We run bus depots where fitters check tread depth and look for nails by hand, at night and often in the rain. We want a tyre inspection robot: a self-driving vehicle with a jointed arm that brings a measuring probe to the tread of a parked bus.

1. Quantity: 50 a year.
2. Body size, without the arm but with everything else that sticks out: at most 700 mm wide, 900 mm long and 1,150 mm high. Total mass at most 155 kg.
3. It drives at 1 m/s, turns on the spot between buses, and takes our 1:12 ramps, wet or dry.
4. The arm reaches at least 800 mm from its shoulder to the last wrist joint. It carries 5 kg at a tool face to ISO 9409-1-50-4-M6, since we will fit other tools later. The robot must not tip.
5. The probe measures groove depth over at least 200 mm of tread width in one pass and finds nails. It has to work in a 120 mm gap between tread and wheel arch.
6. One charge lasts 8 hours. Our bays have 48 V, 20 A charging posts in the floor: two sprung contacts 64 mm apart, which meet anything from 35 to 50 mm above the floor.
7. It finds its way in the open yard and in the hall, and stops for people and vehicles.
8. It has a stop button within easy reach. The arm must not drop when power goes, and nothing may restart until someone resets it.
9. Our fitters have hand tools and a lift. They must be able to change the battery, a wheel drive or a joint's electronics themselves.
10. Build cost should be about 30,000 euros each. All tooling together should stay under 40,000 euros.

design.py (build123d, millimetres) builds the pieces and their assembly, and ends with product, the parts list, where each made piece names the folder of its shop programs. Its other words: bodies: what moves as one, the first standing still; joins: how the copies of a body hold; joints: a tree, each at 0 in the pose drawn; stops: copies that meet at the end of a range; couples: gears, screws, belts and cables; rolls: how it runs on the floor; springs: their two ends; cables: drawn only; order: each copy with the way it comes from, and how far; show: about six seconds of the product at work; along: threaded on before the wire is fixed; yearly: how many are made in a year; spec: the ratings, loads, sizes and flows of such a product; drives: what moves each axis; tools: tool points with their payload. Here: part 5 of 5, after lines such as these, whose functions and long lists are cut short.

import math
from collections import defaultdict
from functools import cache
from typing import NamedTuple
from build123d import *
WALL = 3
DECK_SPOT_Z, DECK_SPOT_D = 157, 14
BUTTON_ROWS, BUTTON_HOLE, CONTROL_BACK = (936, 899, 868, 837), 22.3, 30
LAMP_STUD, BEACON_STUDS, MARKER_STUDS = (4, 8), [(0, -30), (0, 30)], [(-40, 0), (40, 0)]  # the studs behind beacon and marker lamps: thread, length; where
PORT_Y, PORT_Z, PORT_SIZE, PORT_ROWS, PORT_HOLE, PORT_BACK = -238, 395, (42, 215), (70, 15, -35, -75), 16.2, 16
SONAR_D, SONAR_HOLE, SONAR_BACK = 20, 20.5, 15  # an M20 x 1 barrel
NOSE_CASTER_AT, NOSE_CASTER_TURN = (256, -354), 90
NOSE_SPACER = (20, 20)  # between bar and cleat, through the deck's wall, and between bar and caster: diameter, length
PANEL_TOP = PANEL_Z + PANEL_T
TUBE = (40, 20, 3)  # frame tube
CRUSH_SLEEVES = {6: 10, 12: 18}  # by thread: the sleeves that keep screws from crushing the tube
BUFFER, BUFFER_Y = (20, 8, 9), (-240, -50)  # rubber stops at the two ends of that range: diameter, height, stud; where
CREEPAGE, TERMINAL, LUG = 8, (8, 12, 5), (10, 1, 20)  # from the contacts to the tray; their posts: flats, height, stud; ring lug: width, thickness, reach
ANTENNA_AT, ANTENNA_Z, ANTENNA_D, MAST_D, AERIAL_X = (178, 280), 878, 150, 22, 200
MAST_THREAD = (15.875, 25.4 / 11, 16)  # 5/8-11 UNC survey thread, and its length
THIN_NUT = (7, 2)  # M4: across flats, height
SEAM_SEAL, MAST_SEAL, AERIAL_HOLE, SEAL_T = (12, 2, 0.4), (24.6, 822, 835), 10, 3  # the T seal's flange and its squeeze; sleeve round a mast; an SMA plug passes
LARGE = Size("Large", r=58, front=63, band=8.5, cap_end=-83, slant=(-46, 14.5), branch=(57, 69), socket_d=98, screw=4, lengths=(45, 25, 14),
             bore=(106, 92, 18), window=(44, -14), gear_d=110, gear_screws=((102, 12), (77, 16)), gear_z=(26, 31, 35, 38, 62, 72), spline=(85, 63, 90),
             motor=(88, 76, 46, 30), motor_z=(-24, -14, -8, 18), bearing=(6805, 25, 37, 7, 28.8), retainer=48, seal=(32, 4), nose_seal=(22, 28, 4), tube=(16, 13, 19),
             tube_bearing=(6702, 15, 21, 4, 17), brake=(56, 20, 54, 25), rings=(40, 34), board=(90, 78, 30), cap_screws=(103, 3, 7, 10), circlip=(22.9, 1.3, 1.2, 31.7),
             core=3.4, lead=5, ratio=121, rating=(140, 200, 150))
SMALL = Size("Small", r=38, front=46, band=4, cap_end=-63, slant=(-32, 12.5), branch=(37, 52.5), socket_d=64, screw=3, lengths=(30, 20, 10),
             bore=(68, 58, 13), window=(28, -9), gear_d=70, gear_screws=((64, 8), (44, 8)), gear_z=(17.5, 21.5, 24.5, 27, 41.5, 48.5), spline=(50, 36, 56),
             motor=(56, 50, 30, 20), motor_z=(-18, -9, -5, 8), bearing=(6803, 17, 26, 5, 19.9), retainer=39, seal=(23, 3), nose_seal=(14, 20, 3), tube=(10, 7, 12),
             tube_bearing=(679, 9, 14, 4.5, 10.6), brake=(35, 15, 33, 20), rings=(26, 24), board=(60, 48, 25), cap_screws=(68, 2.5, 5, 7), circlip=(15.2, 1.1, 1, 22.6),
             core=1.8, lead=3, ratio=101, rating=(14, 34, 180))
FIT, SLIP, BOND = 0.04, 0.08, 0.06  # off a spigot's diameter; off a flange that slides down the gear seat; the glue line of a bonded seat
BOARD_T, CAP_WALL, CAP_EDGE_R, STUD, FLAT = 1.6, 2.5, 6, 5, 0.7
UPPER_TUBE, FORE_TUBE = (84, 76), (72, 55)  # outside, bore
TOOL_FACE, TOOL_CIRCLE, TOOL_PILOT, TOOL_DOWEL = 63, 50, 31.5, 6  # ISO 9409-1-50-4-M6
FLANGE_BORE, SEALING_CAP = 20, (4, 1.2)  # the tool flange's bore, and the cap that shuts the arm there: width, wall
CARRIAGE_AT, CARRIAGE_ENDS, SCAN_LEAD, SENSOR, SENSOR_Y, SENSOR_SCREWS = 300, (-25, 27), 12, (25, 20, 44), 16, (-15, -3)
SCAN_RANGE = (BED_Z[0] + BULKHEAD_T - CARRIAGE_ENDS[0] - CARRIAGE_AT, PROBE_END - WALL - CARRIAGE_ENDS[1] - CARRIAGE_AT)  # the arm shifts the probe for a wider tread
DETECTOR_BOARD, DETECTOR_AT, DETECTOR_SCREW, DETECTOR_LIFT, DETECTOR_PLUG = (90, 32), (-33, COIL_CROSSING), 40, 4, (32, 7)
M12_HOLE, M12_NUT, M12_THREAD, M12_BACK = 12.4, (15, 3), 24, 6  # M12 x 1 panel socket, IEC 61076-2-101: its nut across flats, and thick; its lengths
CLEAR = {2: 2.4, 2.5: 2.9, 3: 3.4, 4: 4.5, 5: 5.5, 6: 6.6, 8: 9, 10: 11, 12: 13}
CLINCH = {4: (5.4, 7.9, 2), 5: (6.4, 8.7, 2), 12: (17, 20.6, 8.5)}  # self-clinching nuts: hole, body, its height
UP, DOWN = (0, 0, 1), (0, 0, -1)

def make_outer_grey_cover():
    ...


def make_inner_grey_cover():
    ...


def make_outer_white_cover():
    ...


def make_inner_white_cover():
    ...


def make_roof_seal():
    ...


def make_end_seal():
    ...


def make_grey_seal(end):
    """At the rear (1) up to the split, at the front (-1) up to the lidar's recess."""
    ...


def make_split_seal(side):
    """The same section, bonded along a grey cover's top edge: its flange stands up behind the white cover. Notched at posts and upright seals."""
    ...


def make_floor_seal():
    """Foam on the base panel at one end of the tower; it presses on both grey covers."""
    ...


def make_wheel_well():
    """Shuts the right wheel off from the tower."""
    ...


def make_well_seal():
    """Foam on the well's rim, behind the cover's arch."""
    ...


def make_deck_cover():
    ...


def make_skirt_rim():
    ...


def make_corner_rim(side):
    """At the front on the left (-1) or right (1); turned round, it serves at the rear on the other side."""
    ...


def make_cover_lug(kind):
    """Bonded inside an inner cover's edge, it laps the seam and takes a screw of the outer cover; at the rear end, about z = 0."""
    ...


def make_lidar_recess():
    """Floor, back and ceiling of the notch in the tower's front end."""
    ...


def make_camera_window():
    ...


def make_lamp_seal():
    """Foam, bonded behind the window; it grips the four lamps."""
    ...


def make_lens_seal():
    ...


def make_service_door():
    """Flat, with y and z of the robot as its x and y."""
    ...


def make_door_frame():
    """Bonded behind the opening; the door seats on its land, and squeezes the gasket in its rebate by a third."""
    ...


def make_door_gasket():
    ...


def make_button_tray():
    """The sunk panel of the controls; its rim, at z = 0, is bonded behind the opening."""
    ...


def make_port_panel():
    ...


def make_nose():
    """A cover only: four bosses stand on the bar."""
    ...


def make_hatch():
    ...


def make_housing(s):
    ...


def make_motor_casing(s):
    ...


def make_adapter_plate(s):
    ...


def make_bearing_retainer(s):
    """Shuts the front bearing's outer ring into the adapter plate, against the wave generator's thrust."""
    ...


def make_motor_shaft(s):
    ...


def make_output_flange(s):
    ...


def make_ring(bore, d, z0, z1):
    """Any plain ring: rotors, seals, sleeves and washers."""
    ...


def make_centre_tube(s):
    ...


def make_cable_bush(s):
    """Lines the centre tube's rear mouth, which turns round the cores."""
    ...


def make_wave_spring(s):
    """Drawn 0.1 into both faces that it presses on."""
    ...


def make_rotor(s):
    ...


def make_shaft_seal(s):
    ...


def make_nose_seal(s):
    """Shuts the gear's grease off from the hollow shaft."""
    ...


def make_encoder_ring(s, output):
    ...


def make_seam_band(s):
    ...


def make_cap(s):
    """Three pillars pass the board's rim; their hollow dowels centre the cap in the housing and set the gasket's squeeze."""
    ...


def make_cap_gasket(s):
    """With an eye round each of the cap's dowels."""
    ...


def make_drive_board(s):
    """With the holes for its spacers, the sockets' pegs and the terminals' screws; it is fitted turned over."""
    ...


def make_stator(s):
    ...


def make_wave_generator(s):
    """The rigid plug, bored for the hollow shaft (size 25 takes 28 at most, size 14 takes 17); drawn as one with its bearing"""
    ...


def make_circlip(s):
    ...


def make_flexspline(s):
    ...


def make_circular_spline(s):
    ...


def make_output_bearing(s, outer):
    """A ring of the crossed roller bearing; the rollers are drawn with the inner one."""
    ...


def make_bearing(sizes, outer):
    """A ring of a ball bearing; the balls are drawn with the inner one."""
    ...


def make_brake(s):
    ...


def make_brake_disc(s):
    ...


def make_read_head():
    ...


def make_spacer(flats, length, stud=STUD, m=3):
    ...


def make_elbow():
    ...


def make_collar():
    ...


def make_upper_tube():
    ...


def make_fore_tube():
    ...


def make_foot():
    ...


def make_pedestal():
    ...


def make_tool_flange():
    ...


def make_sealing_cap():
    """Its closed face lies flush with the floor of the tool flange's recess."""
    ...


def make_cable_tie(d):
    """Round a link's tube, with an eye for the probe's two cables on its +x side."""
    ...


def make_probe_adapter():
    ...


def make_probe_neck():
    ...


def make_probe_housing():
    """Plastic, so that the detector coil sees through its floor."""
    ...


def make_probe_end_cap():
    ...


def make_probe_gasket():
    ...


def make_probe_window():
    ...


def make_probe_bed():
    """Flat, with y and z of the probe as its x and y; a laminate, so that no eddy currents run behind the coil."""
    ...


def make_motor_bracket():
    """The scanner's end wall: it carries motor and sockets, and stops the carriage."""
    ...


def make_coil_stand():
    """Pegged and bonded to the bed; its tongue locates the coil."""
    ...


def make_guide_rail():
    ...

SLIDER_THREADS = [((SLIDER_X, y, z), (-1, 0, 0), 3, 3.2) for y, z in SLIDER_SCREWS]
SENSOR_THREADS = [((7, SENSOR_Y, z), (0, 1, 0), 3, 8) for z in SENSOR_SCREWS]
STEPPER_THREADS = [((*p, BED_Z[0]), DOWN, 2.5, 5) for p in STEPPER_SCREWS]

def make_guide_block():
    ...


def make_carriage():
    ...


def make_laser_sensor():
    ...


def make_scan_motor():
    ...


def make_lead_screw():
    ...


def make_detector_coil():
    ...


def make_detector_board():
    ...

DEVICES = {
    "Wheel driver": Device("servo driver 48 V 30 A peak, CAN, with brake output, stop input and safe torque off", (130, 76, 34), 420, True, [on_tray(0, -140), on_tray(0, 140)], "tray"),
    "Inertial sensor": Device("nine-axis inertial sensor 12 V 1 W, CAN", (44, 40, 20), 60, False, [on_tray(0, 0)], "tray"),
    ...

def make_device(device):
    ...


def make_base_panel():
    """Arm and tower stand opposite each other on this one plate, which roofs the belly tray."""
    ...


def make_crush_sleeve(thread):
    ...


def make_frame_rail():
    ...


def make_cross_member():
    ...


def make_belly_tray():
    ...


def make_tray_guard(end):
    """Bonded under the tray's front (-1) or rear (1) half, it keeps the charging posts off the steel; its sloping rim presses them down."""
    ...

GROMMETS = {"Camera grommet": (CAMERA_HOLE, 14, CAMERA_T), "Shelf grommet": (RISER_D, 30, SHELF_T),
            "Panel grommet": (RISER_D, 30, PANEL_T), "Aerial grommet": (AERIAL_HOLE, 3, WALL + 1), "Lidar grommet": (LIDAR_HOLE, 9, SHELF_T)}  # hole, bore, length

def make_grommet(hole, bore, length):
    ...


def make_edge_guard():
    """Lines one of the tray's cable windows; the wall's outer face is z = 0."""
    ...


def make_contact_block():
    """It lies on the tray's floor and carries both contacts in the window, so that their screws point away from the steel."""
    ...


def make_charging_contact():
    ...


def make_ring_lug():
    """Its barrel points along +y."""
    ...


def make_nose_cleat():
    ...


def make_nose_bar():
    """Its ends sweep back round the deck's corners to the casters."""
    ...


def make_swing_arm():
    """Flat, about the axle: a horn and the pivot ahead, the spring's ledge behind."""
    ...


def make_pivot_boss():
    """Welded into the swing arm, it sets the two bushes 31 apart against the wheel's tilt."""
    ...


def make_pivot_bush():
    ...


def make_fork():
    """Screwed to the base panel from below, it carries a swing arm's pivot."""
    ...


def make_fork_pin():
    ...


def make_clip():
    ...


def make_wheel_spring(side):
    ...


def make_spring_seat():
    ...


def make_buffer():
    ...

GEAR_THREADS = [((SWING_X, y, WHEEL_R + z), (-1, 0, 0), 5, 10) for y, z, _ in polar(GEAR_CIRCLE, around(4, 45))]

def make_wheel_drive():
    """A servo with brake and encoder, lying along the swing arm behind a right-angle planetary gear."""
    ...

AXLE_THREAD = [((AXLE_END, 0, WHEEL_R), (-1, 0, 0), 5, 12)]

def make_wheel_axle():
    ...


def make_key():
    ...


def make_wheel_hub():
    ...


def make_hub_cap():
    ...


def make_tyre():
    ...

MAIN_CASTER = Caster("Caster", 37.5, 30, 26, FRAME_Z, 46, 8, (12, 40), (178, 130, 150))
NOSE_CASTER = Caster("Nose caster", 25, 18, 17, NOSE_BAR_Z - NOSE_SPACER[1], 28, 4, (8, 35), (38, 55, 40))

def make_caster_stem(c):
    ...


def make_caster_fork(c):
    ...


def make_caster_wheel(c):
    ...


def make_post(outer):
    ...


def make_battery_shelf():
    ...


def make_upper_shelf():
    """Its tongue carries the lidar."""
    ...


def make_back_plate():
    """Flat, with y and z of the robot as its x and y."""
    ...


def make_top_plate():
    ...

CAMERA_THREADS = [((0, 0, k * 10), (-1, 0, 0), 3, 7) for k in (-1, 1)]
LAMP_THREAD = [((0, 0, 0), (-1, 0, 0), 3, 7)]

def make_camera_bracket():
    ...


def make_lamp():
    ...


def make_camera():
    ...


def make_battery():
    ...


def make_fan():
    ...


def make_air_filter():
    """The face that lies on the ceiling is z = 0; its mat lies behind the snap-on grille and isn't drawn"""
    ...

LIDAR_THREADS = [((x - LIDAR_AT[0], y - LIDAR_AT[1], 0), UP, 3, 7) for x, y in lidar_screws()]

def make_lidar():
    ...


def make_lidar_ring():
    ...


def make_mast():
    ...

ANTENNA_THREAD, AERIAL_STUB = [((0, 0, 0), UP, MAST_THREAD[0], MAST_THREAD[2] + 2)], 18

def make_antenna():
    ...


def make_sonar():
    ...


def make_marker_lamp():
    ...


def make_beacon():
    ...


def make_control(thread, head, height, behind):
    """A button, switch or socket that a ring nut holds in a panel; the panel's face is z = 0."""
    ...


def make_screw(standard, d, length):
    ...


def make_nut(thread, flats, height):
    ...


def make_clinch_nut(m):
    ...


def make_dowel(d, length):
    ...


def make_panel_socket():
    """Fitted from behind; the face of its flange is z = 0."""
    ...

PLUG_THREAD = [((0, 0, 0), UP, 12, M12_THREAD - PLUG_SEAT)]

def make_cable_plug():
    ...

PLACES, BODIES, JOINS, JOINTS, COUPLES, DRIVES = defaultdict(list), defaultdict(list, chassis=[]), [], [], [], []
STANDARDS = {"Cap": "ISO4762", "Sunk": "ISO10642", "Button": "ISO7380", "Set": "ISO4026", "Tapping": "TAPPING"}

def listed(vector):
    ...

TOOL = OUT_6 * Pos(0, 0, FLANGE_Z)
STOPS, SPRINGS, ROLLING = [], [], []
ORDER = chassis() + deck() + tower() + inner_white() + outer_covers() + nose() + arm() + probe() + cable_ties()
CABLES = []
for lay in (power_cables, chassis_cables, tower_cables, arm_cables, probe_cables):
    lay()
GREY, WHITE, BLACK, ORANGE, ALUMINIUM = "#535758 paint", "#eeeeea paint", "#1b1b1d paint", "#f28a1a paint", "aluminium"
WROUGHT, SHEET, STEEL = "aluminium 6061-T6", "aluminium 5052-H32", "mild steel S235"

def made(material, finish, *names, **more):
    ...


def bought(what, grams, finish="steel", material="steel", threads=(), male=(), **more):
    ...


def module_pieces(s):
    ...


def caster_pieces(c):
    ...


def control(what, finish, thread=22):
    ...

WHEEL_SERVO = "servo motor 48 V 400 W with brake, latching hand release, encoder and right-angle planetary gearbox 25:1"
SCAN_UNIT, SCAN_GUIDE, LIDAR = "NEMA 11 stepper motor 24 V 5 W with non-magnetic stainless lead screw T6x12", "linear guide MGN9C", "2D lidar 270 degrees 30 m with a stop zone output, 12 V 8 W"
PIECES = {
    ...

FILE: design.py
    **made("foam", "black rubber", "Lamp seal", "Floor seal", "Well seal", "Door gasket", "Probe gasket"), **made("rubber EPDM", "black rubber", "Lens seal"),
    **made("aluminium A356", ORANGE, "Elbow"), **made(WROUGHT, ORANGE, "Collar"), **made(WROUGHT, BLACK, "Foot", "Upper arm tube", "Forearm tube", "Tool flange", "Probe neck"),
    **made(WROUGHT, ALUMINIUM, "Base panel", "Pedestal", "Probe adapter", "Fork", "Spring seat", "Wheel hub", "Hub cap", "Inner post", "Outer post"),
    **made(WROUGHT, BLACK, "Antenna mast", "Port panel"), **made(SHEET, ALUMINIUM, "Camera bracket"),
    **made(STEEL, BLACK, "Frame rail", "Cross member", "Belly tray"),
    **made(STEEL, "zinc steel", "Swing arm", "Pivot boss", "Nose cleat", "Nose bar", "Battery shelf", "Upper shelf", "Back plate", "Top plate"),
    **made("stainless steel 303", "stainless steel", "Fork pin"),
    **made("spring steel", "blackened steel", "Wheel spring", "Light wheel spring"), **made("FR4", "green", "Detector board"),
    **module_pieces(LARGE), **module_pieces(SMALL), **caster_pieces(MAIN_CASTER), **caster_pieces(NOSE_CASTER),
    **{name: bought(d.bought, d.grams, "blackened steel" if d.fins else "#3d4652 plastic", "aluminium") for name, d in DEVICES.items()},
    **{f"Spacer M3x{n}": bought(f"hexagon spacer M3 x {n}, male-female", 0.15 * n, "brass", "brass", [((0, 0, n), DOWN, 3, 7)], [((0, 0, 0), DOWN, 3, STUD)])
       for n in (LARGE.board[2], SMALL.board[2])},
    **{f"Ring nut M{d}": bought(f"panel ring nut M{d} x 1", 4, threads=[((0, 0, 0), DOWN, d, 4, 1)]) for d in (16, SONAR_D, 22)},
    **{name: {"bought": f"{STANDARDS[name.split()[0]]} {name.split()[2]}"} for name in PLACES if name.split()[0] in STANDARDS and " screw " in name},
    "Encoder read head": bought("magnetic encoder read head 3.3 V", 0.5, "black plastic", "PBT-GF30"),
    "Wheel drive": bought(WHEEL_SERVO, 3300, "blackened steel", threads=GEAR_THREADS), "Wheel axle": bought(WHEEL_SERVO, 250, threads=AXLE_THREAD),
    "Tyre": bought("solid rubber tyre 170 x 50", 640, "#2b2b2d rubber", "rubber NR"), "Key": bought("parallel key DIN 6885 B 5x5x20", 4),
    "Terminal post": bought("brass hexagon post M5 x 12, male-female", 5, "brass", "brass", [((0, 0, TERMINAL[1]), DOWN, 5, 9)], [((0, 0, 0), DOWN, 5, TERMINAL[2])]),
    "Ring lug": bought("tinned ring lug M5 for 6 mm2, DIN 46234", 2, "zinc steel", "copper"),
    "Axle washer": bought("shaft end washer 5.5 x 22 x 2", 6),
    "Pivot bush": bought("flanged sintered bronze bush 12x16x16", 12, "bronze", "sintered bronze"),
    "Buffer": bought("rubber buffer 20 x 8 with M6 stud", 9, "black rubber", "rubber NR", male=[((0, 0, 0), UP, 6, BUFFER[2])]),
    "Nut M3": {"bought": "ISO4032 M3"}, "Thin nut M4": {"bought": "ISO4035 M4"}, "Pin clip": {"bought": "DIN6799 9"}, "Dowel 6x12": {"bought": "ISO2338 6x12"},
    "Panel socket": bought("sealed M12 panel socket, eight poles, with leads", 12, "chrome", "brass", male=[((0, 0, 0), UP, 12, M12_THREAD, 1)]),
    "Socket nut": bought("lock nut M12 x 1", 2, "chrome", "brass", [((0, 0, 0), UP, 12, M12_NUT[1], 1)]),
    "Cable plug": bought("moulded M12 cable plug, eight poles", 12, "black plastic", "PA6", [(*t, 1) for t in PLUG_THREAD]),
    **{name: bought(f"rubber T seal {SEAM_SEAL[0]} x 5, {length} long", round(0.03 * length), "black rubber", "rubber EPDM") for name, length in
       {"Roof seal": 860, "End seal": 260, "Front grey seal": 350, "Rear grey seal": 470, "Inner split seal": 840, "Outer split seal": 830}.items()},
    "Air filter": bought("fan filter 60 mm, snap-on grille with a G3 mat", 12, "black plastic", "PA6"),
    "Mast seal": bought("rubber sleeve 22 x 24.6 x 13", 1.5, "black rubber", "rubber EPDM"), "Nose spacer": bought("spacer sleeve 8.4 x 20 x 20", 41, "zinc steel"),
    "Sealing cap": bought(f"rubber-covered sealing cap {FLANGE_BORE} x {SEALING_CAP[0]}", 2, "black rubber", "rubber NBR"),
    "Flange tie": bought("cable tie 4.8 x 300", 1.7, "black plastic", "PA6"),
    "Upper arm tie": bought("cable tie 4.8 x 360", 2, "#d8d8d2 plastic", "PA6"), "Forearm tie": bought("cable tie 4.8 x 300", 1.7, "black plastic", "PA6"),
    **{f"Crush sleeve M{m}": bought(f"spacer sleeve {CLEAR[m]} x {d} x {TUBE[1] - TUBE[2]}", d * d / 16, "zinc steel") for m, d in CRUSH_SLEEVES.items()},
    **{name: bought(f"rubber grommet {bore} x {hole} x {t}", hole * t / 50, "black rubber", "rubber EPDM") for name, (hole, bore, t) in GROMMETS.items()},
    "Edge guard": bought("rubber edge trim, 207 long", 3, "black rubber", "rubber EPDM"),
    **{f"Clinch nut M{m}": {"bought": f"CLINCH M{m}"} for m in (4, 5)},
    "Clinch nut M12": bought("self-clinching nut M12", 16, "zinc steel", threads=[((0, 0, -0.9), UP, 12, CLINCH[12][2] + 0.9)]),
    "Deck spacer": bought("spacer sleeve 4.5 x 10 x 6", 1, ALUMINIUM, "aluminium"), "Board standoff": bought("nylon spacer 3.2 x 6 x 4", 0.1, "white plastic", "PA6"),
    "Battery": bought("lithium iron phosphate battery 48 V 60 Ah with management board, protection, fused charge port, thermistor and handles", 28000, "#26466e paint"),
    "Fan": bought("fan 24 V 2 W with finger guard", 45, "black plastic", "PBT-GF30"), "Lidar": bought(LIDAR, 200, "#17171a plastic", "PC", LIDAR_THREADS),
    "Lidar ring": bought(LIDAR, 10, "#f0701a plastic", "PC"),
    "Antenna": bought("survey GNSS antenna 150 mm, 5 V", 380, "#f1f1ec plastic", "ASA", [(*t, MAST_THREAD[1]) for t in ANTENNA_THREAD]),
    "Camera": bought("board camera with lens, 12 V 2 W", 45, "#5a1c1c plastic", "aluminium", CAMERA_THREADS),
    "Lamp": bought("LED lamp module 12 V 3 W", 35, "#f4f4f4 plastic", "PC", LAMP_THREAD),
    "Beacon": bought("amber LED beacon 12 V 3 W, with gasket and two M4 studs", 40, "#f5b400 plastic", "PC", male=[((*p, 0), DOWN, *LAMP_STUD) for p in BEACON_STUDS]),
    "Marker lamp": bought("LED marker lamp 12 V 1 W, smoked lens, with gasket and two M4 studs", 20, "#1d2026 plastic", "PC",
                          male=[((*p, 0), DOWN, *LAMP_STUD) for p in MARKER_STUDS]),
    "Sonar": bought("ultrasonic range sensor 12 V, M20 x 1 barrel", 12, "#222326 plastic", "PBT-GF30", male=[((0, 0, 0), DOWN, SONAR_D, SONAR_BACK, 1)]),
    "Stop button": control("emergency stop button 22 mm, two channels", "#d01c28 plastic"), "Power button": control("push button 22 mm", "#e0242c plastic"),
    "Reset button": control("push button 22 mm with rubber boot", "#1b1b1d plastic"), "Mode switch": control("selector switch 22 mm", "#1b1b1d plastic"),
    "Port socket": control("sealed M16 socket", "chrome", 16),
    "Guide rail": bought(SCAN_GUIDE, 100), "Guide block": bought(SCAN_GUIDE, 16, threads=SLIDER_THREADS),
    "Scan motor": bought(SCAN_UNIT, 100, "blackened steel", threads=STEPPER_THREADS), "Lead screw": bought(SCAN_UNIT, 75, "stainless steel", "stainless steel 304"), "Lead nut": bought(SCAN_UNIT, 5, "brass", "brass"),
    "Laser sensor": bought("laser distance sensor 50 mm, 24 V 1 W", 35, "#202022 plastic", "aluminium", SENSOR_THREADS),
    "Detector coil": bought("potted air coil 262 x 36: drive winding 34 turns of 0.15 mm, 330 uH 18 ohm; balanced figure-of-eight pick-up winding", 30, "copper", "copper"),
}


def copies(piece, shape):
    return [where * shape for where in PLACES[piece]]


def standard(piece):
    kind, _, size = piece.split()
    return copies(piece, make_screw(STANDARDS[kind], *map(float, size.lstrip("M").split("x"))))


if __name__ == "__main__":
    assembly = Compound(children=[
        *copies("Frame rail", make_frame_rail()),  # Frame rail
        *copies("Cross member", make_cross_member()),  # Cross member
        *copies("Base panel", make_base_panel()),  # Base panel
        *copies("Belly tray", make_belly_tray()),  # Belly tray
        *copies("Front tray guard", make_tray_guard(-1)),  # Front tray guard
        *copies("Rear tray guard", make_tray_guard(1)),  # Rear tray guard
        *copies("Edge guard", make_edge_guard()),  # Edge guard
        *copies("Crush sleeve M6", make_crush_sleeve(6)),  # Crush sleeve M6
        *copies("Crush sleeve M12", make_crush_sleeve(12)),  # Crush sleeve M12
        *copies("Clinch nut M4", make_clinch_nut(4)),  # Clinch nut M4
        *copies("Wheel driver", make_device(DEVICES["Wheel driver"])),  # Wheel driver
        *copies("Inertial sensor", make_device(DEVICES["Inertial sensor"])),  # Inertial sensor
        *copies("Sonar hub", make_device(DEVICES["Sonar hub"])),  # Sonar hub
        *copies("Contact block", make_contact_block()),  # Contact block
        *copies("Charging contact", make_charging_contact()),  # Charging contact
        *copies("Terminal post", make_spacer(*TERMINAL, 5)),  # Terminal post
        *copies("Ring lug", make_ring_lug()),  # Ring lug
        *copies("Nose cleat", make_nose_cleat()),  # Nose cleat
        *copies("Nose spacer", make_ring(8.4, NOSE_SPACER[0], 0, NOSE_SPACER[1])),  # Nose spacer
        *copies("Nose bar", make_nose_bar()),  # Nose bar
        *copies("Panel grommet", make_grommet(*GROMMETS["Panel grommet"])),  # Panel grommet
        *copies("Pedestal", make_pedestal()),  # Pedestal
        *copies("Inner post", make_post(False)),  # Inner post
        *copies("Outer post", make_post(True)),  # Outer post
        *copies("Swing arm", make_swing_arm()),  # Swing arm
        *copies("Pivot boss", make_pivot_boss()),  # Pivot boss
        *copies("Pivot bush", make_pivot_bush()),  # Pivot bush
        *copies("Wheel drive", make_wheel_drive()),  # Wheel drive
        *copies("Wheel axle", make_wheel_axle()),  # Wheel axle
        *copies("Key", make_key()),  # Key
        *copies("Wheel hub", make_wheel_hub()),  # Wheel hub
        *copies("Tyre", make_tyre()),  # Tyre
        *copies("Fork", make_fork()),  # Fork
        *copies("Fork pin", make_fork_pin()),  # Fork pin
        *copies("Pin clip", make_clip()),  # Pin clip
        *copies("Wheel spring", make_wheel_spring("right")),  # Wheel spring
        *copies("Light wheel spring", make_wheel_spring("left")),  # Light wheel spring
        *copies("Spring seat", make_spring_seat()),  # Spring seat
        *copies("Buffer", make_buffer()),  # Buffer
        *copies("Axle washer", make_ring(5.5, 22, 0, 2)),  # Axle washer
        *copies("Hub cap", make_hub_cap()),  # Hub cap
        *copies("Caster stem", make_caster_stem(MAIN_CASTER)),  # Caster stem
        *copies("Caster fork", make_caster_fork(MAIN_CASTER)),  # Caster fork
        *copies("Caster wheel", make_caster_wheel(MAIN_CASTER)),  # Caster wheel
        *copies("Clinch nut M12", make_clinch_nut(12)),  # Clinch nut M12
        *copies("Deck cover", make_deck_cover()),  # Deck cover
        *copies("Skirt rim", make_skirt_rim()),  # Skirt rim
        *copies("Left corner rim", make_corner_rim(-1)),  # Left corner rim
        *copies("Right corner rim", make_corner_rim(1)),  # Right corner rim
        *copies("Deck spacer", make_ring(4.5, 10, 0, DECK_SPOT_Z - WALL - PANEL_TOP)),  # Deck spacer
        *copies("Deck lug", make_cover_lug("deck")),  # Deck lug
        *copies("Sonar", make_sonar()),  # Sonar
        *copies("Ring nut M20", make_ring(SONAR_D, 26, -4, 0)),  # Ring nut M20
        *copies("Marker lamp", make_marker_lamp()),  # Marker lamp
        *copies("Lidar", make_lidar()),  # Lidar
        *copies("Lidar ring", make_lidar_ring()),  # Lidar ring
        *copies("Back plate", make_back_plate()),  # Back plate
        *copies("Camera bracket", make_camera_bracket()),  # Camera bracket
        *copies("Top plate", make_top_plate()),  # Top plate
        *copies("Upper shelf", make_upper_shelf()),  # Upper shelf
        *copies("Clinch nut M5", make_clinch_nut(5)),  # Clinch nut M5
        *copies("Shelf grommet", make_grommet(*GROMMETS["Shelf grommet"])),  # Shelf grommet
        *copies("Lidar grommet", make_grommet(*GROMMETS["Lidar grommet"])),  # Lidar grommet
        *copies("Arm controller", make_device(DEVICES["Arm controller"])),  # Arm controller
        *copies("Fan", make_fan()),  # Fan
        *copies("Thin nut M4", make_nut(4, *THIN_NUT)),  # Thin nut M4
        *copies("Lidar recess", make_lidar_recess()),  # Lidar recess
        *copies("Panel socket", make_panel_socket()),  # Panel socket
        *copies("Cable plug", make_cable_plug()),  # Cable plug
        *copies("Socket nut", make_nut(12, *M12_NUT)),  # Socket nut
        *copies("Camera grommet", make_grommet(*GROMMETS["Camera grommet"])),  # Camera grommet
        *copies("Lamp", make_lamp()),  # Lamp
        *copies("Camera", make_camera()),  # Camera
        *copies("Antenna mast", make_mast()),  # Antenna mast
        *copies("Mast seal", make_ring(MAST_D - 0.1, *MAST_SEAL)),  # Mast seal
        *copies("Aerial grommet", make_grommet(*GROMMETS["Aerial grommet"])),  # Aerial grommet
        *copies("Satellite receiver", make_device(DEVICES["Satellite receiver"])),  # Satellite receiver
        *copies("Router", make_device(DEVICES["Router"])),  # Router
        *copies("Battery shelf", make_battery_shelf()),  # Battery shelf
        *copies("Battery", make_battery()),  # Battery
        *copies("Computer", make_device(DEVICES["Computer"])),  # Computer

        *copies("Converter 24 V", make_device(DEVICES["Converter 24 V"])),  # Converter 24 V
        *copies("Converter 12 V", make_device(DEVICES["Converter 12 V"])),  # Converter 12 V
        *copies("Safety relay", make_device(DEVICES["Safety relay"])),  # Safety relay
        *copies("Brake chopper", make_device(DEVICES["Brake chopper"])),  # Brake chopper
        *copies("Contactor", make_device(DEVICES["Contactor"])),  # Contactor
        *copies("Precharge unit", make_device(DEVICES["Precharge unit"])),  # Precharge unit
        *copies("Main fuse", make_device(DEVICES["Main fuse"])),  # Main fuse
        *copies("Branch fuses", make_device(DEVICES["Branch fuses"])),  # Branch fuses
        *copies("Fuses 24 V", make_device(DEVICES["Fuses 24 V"])),  # Fuses 24 V
        *copies("Fuses 12 V", make_device(DEVICES["Fuses 12 V"])),  # Fuses 12 V
        *copies("Inner grey cover", make_inner_grey_cover()),  # Inner grey cover
        *copies("Port panel", make_port_panel()),  # Port panel
        *copies("Port socket", make_control(16, 16, 9, PORT_BACK)),  # Port socket
        *copies("Ring nut M16", make_ring(16, 21, -4, 0)),  # Ring nut M16
        *copies("Nut M3", make_nut(3, 5.5, 2.4)),  # Nut M3
        *copies("Cover lug", make_cover_lug("cover")),  # Cover lug
        *copies("Inner white cover", make_inner_white_cover()),  # Inner white cover
        *copies("Camera window", make_camera_window()),  # Camera window
        *copies("Lamp seal", make_lamp_seal()),  # Lamp seal
        *copies("Lens seal", make_lens_seal()),  # Lens seal
        *copies("Roof seal", make_roof_seal()),  # Roof seal
        *copies("End seal", make_end_seal()),  # End seal
        *copies("Front grey seal", make_grey_seal(-1)),  # Front grey seal
        *copies("Rear grey seal", make_grey_seal(1)),  # Rear grey seal
        *copies("Inner split seal", make_split_seal(-1)),  # Inner split seal
        *copies("Outer split seal", make_split_seal(1)),  # Outer split seal
        *copies("Floor seal", make_floor_seal()),  # Floor seal
        *copies("Wheel well", make_wheel_well()),  # Wheel well
        *copies("Well seal", make_well_seal()),  # Well seal
        *copies("Door gasket", make_door_gasket()),  # Door gasket
        *copies("Air filter", make_air_filter()),  # Air filter
        *copies("Head lug", make_cover_lug("head")),  # Head lug
        *copies("Outer white cover", make_outer_white_cover()),  # Outer white cover
        *copies("Door frame", make_door_frame()),  # Door frame
        *copies("Button tray", make_button_tray()),  # Button tray
        *copies("Stop button", make_control(22, 32, 22, CONTROL_BACK)),  # Stop button
        *copies("Power button", make_control(22, 27, 14, CONTROL_BACK)),  # Power button
        *copies("Reset button", make_control(22, 30, 18, CONTROL_BACK)),  # Reset button
        *copies("Mode switch", make_control(22, 25, 18, CONTROL_BACK)),  # Mode switch
        *copies("Ring nut M22", make_ring(22, 28, -4, 0)),  # Ring nut M22
        *copies("Outer grey cover", make_outer_grey_cover()),  # Outer grey cover
        *copies("Beacon", make_beacon()),  # Beacon
        *copies("Service door", make_service_door()),  # Service door
        *copies("Antenna", make_antenna()),  # Antenna
        *copies("Nose", make_nose()),  # Nose
        *copies("Nose caster stem", make_caster_stem(NOSE_CASTER)),  # Nose caster stem
        *copies("Nose caster fork", make_caster_fork(NOSE_CASTER)),  # Nose caster fork
        *copies("Nose caster wheel", make_caster_wheel(NOSE_CASTER)),  # Nose caster wheel
        *copies("Hatch", make_hatch()),  # Hatch
        *copies("Large bearing outer ring", make_bearing(LARGE.bearing, True)),  # Large bearing outer ring
        *copies("Large bearing inner ring", make_bearing(LARGE.bearing, False)),  # Large bearing inner ring
        *copies("Large housing", make_housing(LARGE)),  # Large housing
        *copies("Large motor casing", make_motor_casing(LARGE)),  # Large motor casing
        *copies("Large stator", make_stator(LARGE)),  # Large stator
        *copies("Large adapter plate", make_adapter_plate(LARGE)),  # Large adapter plate
        *copies("Large bearing retainer", make_bearing_retainer(LARGE)),  # Large bearing retainer
        *copies("Large shaft seal", make_shaft_seal(LARGE)),  # Large shaft seal
        *copies("Large motor shaft", make_motor_shaft(LARGE)),  # Large motor shaft
        *copies("Large rotor", make_rotor(LARGE)),  # Large rotor
        *copies("Large wave generator", make_wave_generator(LARGE)),  # Large wave generator
        *copies("Large circlip", make_circlip(LARGE)),  # Large circlip
        *copies("Large brake disc", make_brake_disc(LARGE)),  # Large brake disc
        *copies("Large motor encoder ring", make_encoder_ring(LARGE, False)),  # Large motor encoder ring
        *copies("Large circular spline", make_circular_spline(LARGE)),  # Large circular spline
        *copies("Large output bearing inner ring", make_output_bearing(LARGE, False)),  # Large output bearing inner ring
        *copies("Large output flange", make_output_flange(LARGE)),  # Large output flange
        *copies("Large centre tube", make_centre_tube(LARGE)),  # Large centre tube
        *copies("Large seam band", make_seam_band(LARGE)),  # Large seam band
        *copies("Large tube bearing outer ring", make_bearing(LARGE.tube_bearing, True)),  # Large tube bearing outer ring
        *copies("Large tube bearing inner ring", make_bearing(LARGE.tube_bearing, False)),  # Large tube bearing inner ring
        *copies("Large nose seal", make_nose_seal(LARGE)),  # Large nose seal
        *copies("Large wave spring", make_wave_spring(LARGE)),  # Large wave spring
        *copies("Large cable bush", make_cable_bush(LARGE)),  # Large cable bush
        *copies("Large output encoder ring", make_encoder_ring(LARGE, True)),  # Large output encoder ring
        *copies("Large flexspline", make_flexspline(LARGE)),  # Large flexspline
        *copies("Large output bearing outer ring", make_output_bearing(LARGE, True)),  # Large output bearing outer ring
        *copies("Large brake", make_brake(LARGE)),  # Large brake
        *copies("Large cap", make_cap(LARGE)),  # Large cap
        *copies("Large drive board", make_drive_board(LARGE)),  # Large drive board
        *copies("Encoder read head", make_read_head()),  # Encoder read head
        *copies("Spacer M3x30", make_spacer(5, 30)),  # Spacer M3x30
        *copies("Large cap gasket", make_cap_gasket(LARGE)),  # Large cap gasket
        *copies("Small bearing outer ring", make_bearing(SMALL.bearing, True)),  # Small bearing outer ring
        *copies("Small bearing inner ring", make_bearing(SMALL.bearing, False)),  # Small bearing inner ring
        *copies("Small housing", make_housing(SMALL)),  # Small housing
        *copies("Small motor casing", make_motor_casing(SMALL)),  # Small motor casing
        *copies("Small stator", make_stator(SMALL)),  # Small stator
        *copies("Small adapter plate", make_adapter_plate(SMALL)),  # Small adapter plate
        *copies("Small bearing retainer", make_bearing_retainer(SMALL)),  # Small bearing retainer
        *copies("Small shaft seal", make_shaft_seal(SMALL)),  # Small shaft seal
        *copies("Small motor shaft", make_motor_shaft(SMALL)),  # Small motor shaft
        *copies("Small rotor", make_rotor(SMALL)),  # Small rotor
        *copies("Small wave generator", make_wave_generator(SMALL)),  # Small wave generator
        *copies("Small circlip", make_circlip(SMALL)),  # Small circlip
        *copies("Small brake disc", make_brake_disc(SMALL)),  # Small brake disc
        *copies("Small motor encoder ring", make_encoder_ring(SMALL, False)),  # Small motor encoder ring
        *copies("Small circular spline", make_circular_spline(SMALL)),  # Small circular spline
        *copies("Small output bearing inner ring", make_output_bearing(SMALL, False)),  # Small output bearing inner ring
        *copies("Small output flange", make_output_flange(SMALL)),  # Small output flange
        *copies("Small centre tube", make_centre_tube(SMALL)),  # Small centre tube
        *copies("Small seam band", make_seam_band(SMALL)),  # Small seam band
        *copies("Small tube bearing outer ring", make_bearing(SMALL.tube_bearing, True)),  # Small tube bearing outer ring
        *copies("Small tube bearing inner ring", make_bearing(SMALL.tube_bearing, False)),  # Small tube bearing inner ring
        *copies("Small nose seal", make_nose_seal(SMALL)),  # Small nose seal
        *copies("Small wave spring", make_wave_spring(SMALL)),  # Small wave spring
        *copies("Small cable bush", make_cable_bush(SMALL)),  # Small cable bush
        *copies("Small output encoder ring", make_encoder_ring(SMALL, True)),  # Small output encoder ring
        *copies("Small flexspline", make_flexspline(SMALL)),  # Small flexspline
        *copies("Small output bearing outer ring", make_output_bearing(SMALL, True)),  # Small output bearing outer ring
        *copies("Small brake", make_brake(SMALL)),  # Small brake
        *copies("Small cap", make_cap(SMALL)),  # Small cap
        *copies("Small drive board", make_drive_board(SMALL)),  # Small drive board
        *copies("Spacer M3x25", make_spacer(5, 25)),  # Spacer M3x25
        *copies("Small cap gasket", make_cap_gasket(SMALL)),  # Small cap gasket
        *copies("Collar", make_collar()),  # Collar
        *copies("Upper arm tube", make_upper_tube()),  # Upper arm tube
        *copies("Foot", make_foot()),  # Foot
        *copies("Elbow", make_elbow()),  # Elbow
        *copies("Forearm tube", make_fore_tube()),  # Forearm tube
        *copies("Tool flange", make_tool_flange()),  # Tool flange
        *copies("Sealing cap", make_sealing_cap()),  # Sealing cap
        *copies("Guide block", make_guide_block()),  # Guide block
        *copies("Carriage", make_carriage()),  # Carriage
        *copies("Laser sensor", make_laser_sensor()),  # Laser sensor
        *copies("Lead nut", make_ring(6.05, 10.2, 15, CARRIAGE_ENDS[1])),  # Lead nut
        *copies("Probe housing", make_probe_housing()),  # Probe housing
        *copies("Scan motor", make_scan_motor()),  # Scan motor
        *copies("Detector coil", make_detector_coil()),  # Detector coil
        *copies("Lead screw", make_lead_screw()),  # Lead screw
        *copies("Probe window", make_probe_window()),  # Probe window
        *copies("Dowel 6x12", make_dowel(TOOL_DOWEL, 12)),  # Dowel 6x12
        *copies("Probe bed", make_probe_bed()),  # Probe bed
        *copies("Motor bracket", make_motor_bracket()),  # Motor bracket
        *copies("Coil stand", make_coil_stand()),  # Coil stand
        *copies("Board standoff", make_ring(3.2, 6, 0, DETECTOR_LIFT)),  # Board standoff
        *copies("Guide rail", make_guide_rail()),  # Guide rail
        *copies("Detector board", make_detector_board()),  # Detector board
        *copies("Probe gasket", make_probe_gasket()),  # Probe gasket
        *copies("Probe end cap", make_probe_end_cap()),  # Probe end cap
        *copies("Probe adapter", make_probe_adapter()),  # Probe adapter
        *copies("Probe neck", make_probe_neck()),  # Probe neck
        *copies("Upper arm tie", make_cable_tie(UPPER_TUBE[0] - BOND)),  # Upper arm tie
        *copies("Forearm tie", make_cable_tie(FORE_TUBE[0])),  # Forearm tie
        *copies("Flange tie", make_cable_tie(2 * SMALL.branch[0])),  # Flange tie
        *standard("Button screw M3x10"),  # Button screw M3x10
        *standard("Button screw M4x12"),  # Button screw M4x12
        *standard("Button screw M4x16"),  # Button screw M4x16
        *standard("Button screw M4x8"),  # Button screw M4x8
        *standard("Button screw M5x12"),  # Button screw M5x12
        *standard("Cap screw M2.5x30"),  # Cap screw M2.5x30
        *standard("Cap screw M2.5x8"),  # Cap screw M2.5x8
        *standard("Cap screw M3x10"),  # Cap screw M3x10
        *standard("Cap screw M3x14"),  # Cap screw M3x14
        *standard("Cap screw M3x20"),  # Cap screw M3x20
        *standard("Cap screw M3x25"),  # Cap screw M3x25
        *standard("Cap screw M3x30"),  # Cap screw M3x30
        *standard("Cap screw M3x6"),  # Cap screw M3x6
        *standard("Cap screw M3x8"),  # Cap screw M3x8
        *standard("Cap screw M4x12"),  # Cap screw M4x12
        *standard("Cap screw M4x20"),  # Cap screw M4x20
        *standard("Cap screw M4x25"),  # Cap screw M4x25
        *standard("Cap screw M4x45"),  # Cap screw M4x45
        *standard("Cap screw M4x8"),  # Cap screw M4x8
        *standard("Cap screw M5x12"),  # Cap screw M5x12
        *standard("Cap screw M5x20"),  # Cap screw M5x20
        *standard("Cap screw M5x8"),  # Cap screw M5x8
        *standard("Cap screw M6x16"),  # Cap screw M6x16
        *standard("Cap screw M6x20"),  # Cap screw M6x20
        *standard("Cap screw M6x25"),  # Cap screw M6x25
        *standard("Cap screw M6x35"),  # Cap screw M6x35
        *standard("Cap screw M6x60"),  # Cap screw M6x60
        *standard("Cap screw M8x20"),  # Cap screw M8x20
        *standard("Cap screw M8x25"),  # Cap screw M8x25
        *standard("Cap screw M8x30"),  # Cap screw M8x30
        *standard("Cap screw M8x55"),  # Cap screw M8x55
        *standard("Set screw M2x4"),  # Set screw M2x4
        *standard("Set screw M4x10"),  # Set screw M4x10
        *standard("Sunk screw M3x10"),  # Sunk screw M3x10
        *standard("Sunk screw M4x14"),  # Sunk screw M4x14
        *standard("Sunk screw M4x16"),  # Sunk screw M4x16
        *standard("Sunk screw M5x25"),  # Sunk screw M5x25
        *standard("Tapping screw 2.9x9.5"),  # Tapping screw 2.9x9.5
        *standard("Tapping screw 4.2x13"),  # Tapping screw 4.2x13
        *standard("Tapping screw 4.2x25"),  # Tapping screw 4.2x25
    ])

product = {
    "name": "Tire inspection robot",
    "yearly": 50,
    "pieces": PIECES,
    "bodies": dict(BODIES),
    "joins": JOINS,
    "joints": JOINTS,
    "stops": STOPS + [{"joint": "scan", "at": at, "between": ["Carriage-1", other]} for at, other in zip(SCAN_RANGE, ("Motor bracket-1", "Probe end cap-1"))],
    "couples": COUPLES,
    "springs": SPRINGS,
    "drives": DRIVES,  # stretched level with 5 kg on top of the probe, the shoulder holds 123 N m and the first wrist 13.4
    "tools": [{"on": "Tool flange-1", "at": listed(TOOL.position), "payload_kg": 5}],
    "rolls": {"along": [0, -1, 0], "wheels": ROLLING},
    "cables": CABLES,
    "order": ORDER,
    "show": [{"move": {"roll": 60, **{f"nose caster {n} swivel": -NOSE_CASTER_TURN for n in (1, 2)}}, "seconds": 0.4},
             {"move": {"roll": 300, "base": -12, "wrist_2": 12}, "seconds": 1},
             {"move": {"base": 0, "wrist_2": 0, "scan": SCAN_RANGE[1]}, "seconds": 0.8},
             {"move": {"shoulder": 14, "elbow": -30, "wrist_1": 16, "flange": 25, "scan": SCAN_RANGE[0]}, "seconds": 1.6},
             {"move": {"shoulder": -32, "elbow": 8, "wrist_1": 24, "flange": 40, "scan": SCAN_RANGE[1]}, "seconds": 1.6},
             {"move": {"shoulder": 0, "elbow": 0, "wrist_1": 0, "flange": 0, "scan": 0}, "seconds": 1.2}],
    "spec": {"grams": 138000,
             "volts": 48, "run_hours": 8,
             "loads": [{"in": "Service door-1", "bar": 0.001}]},
}
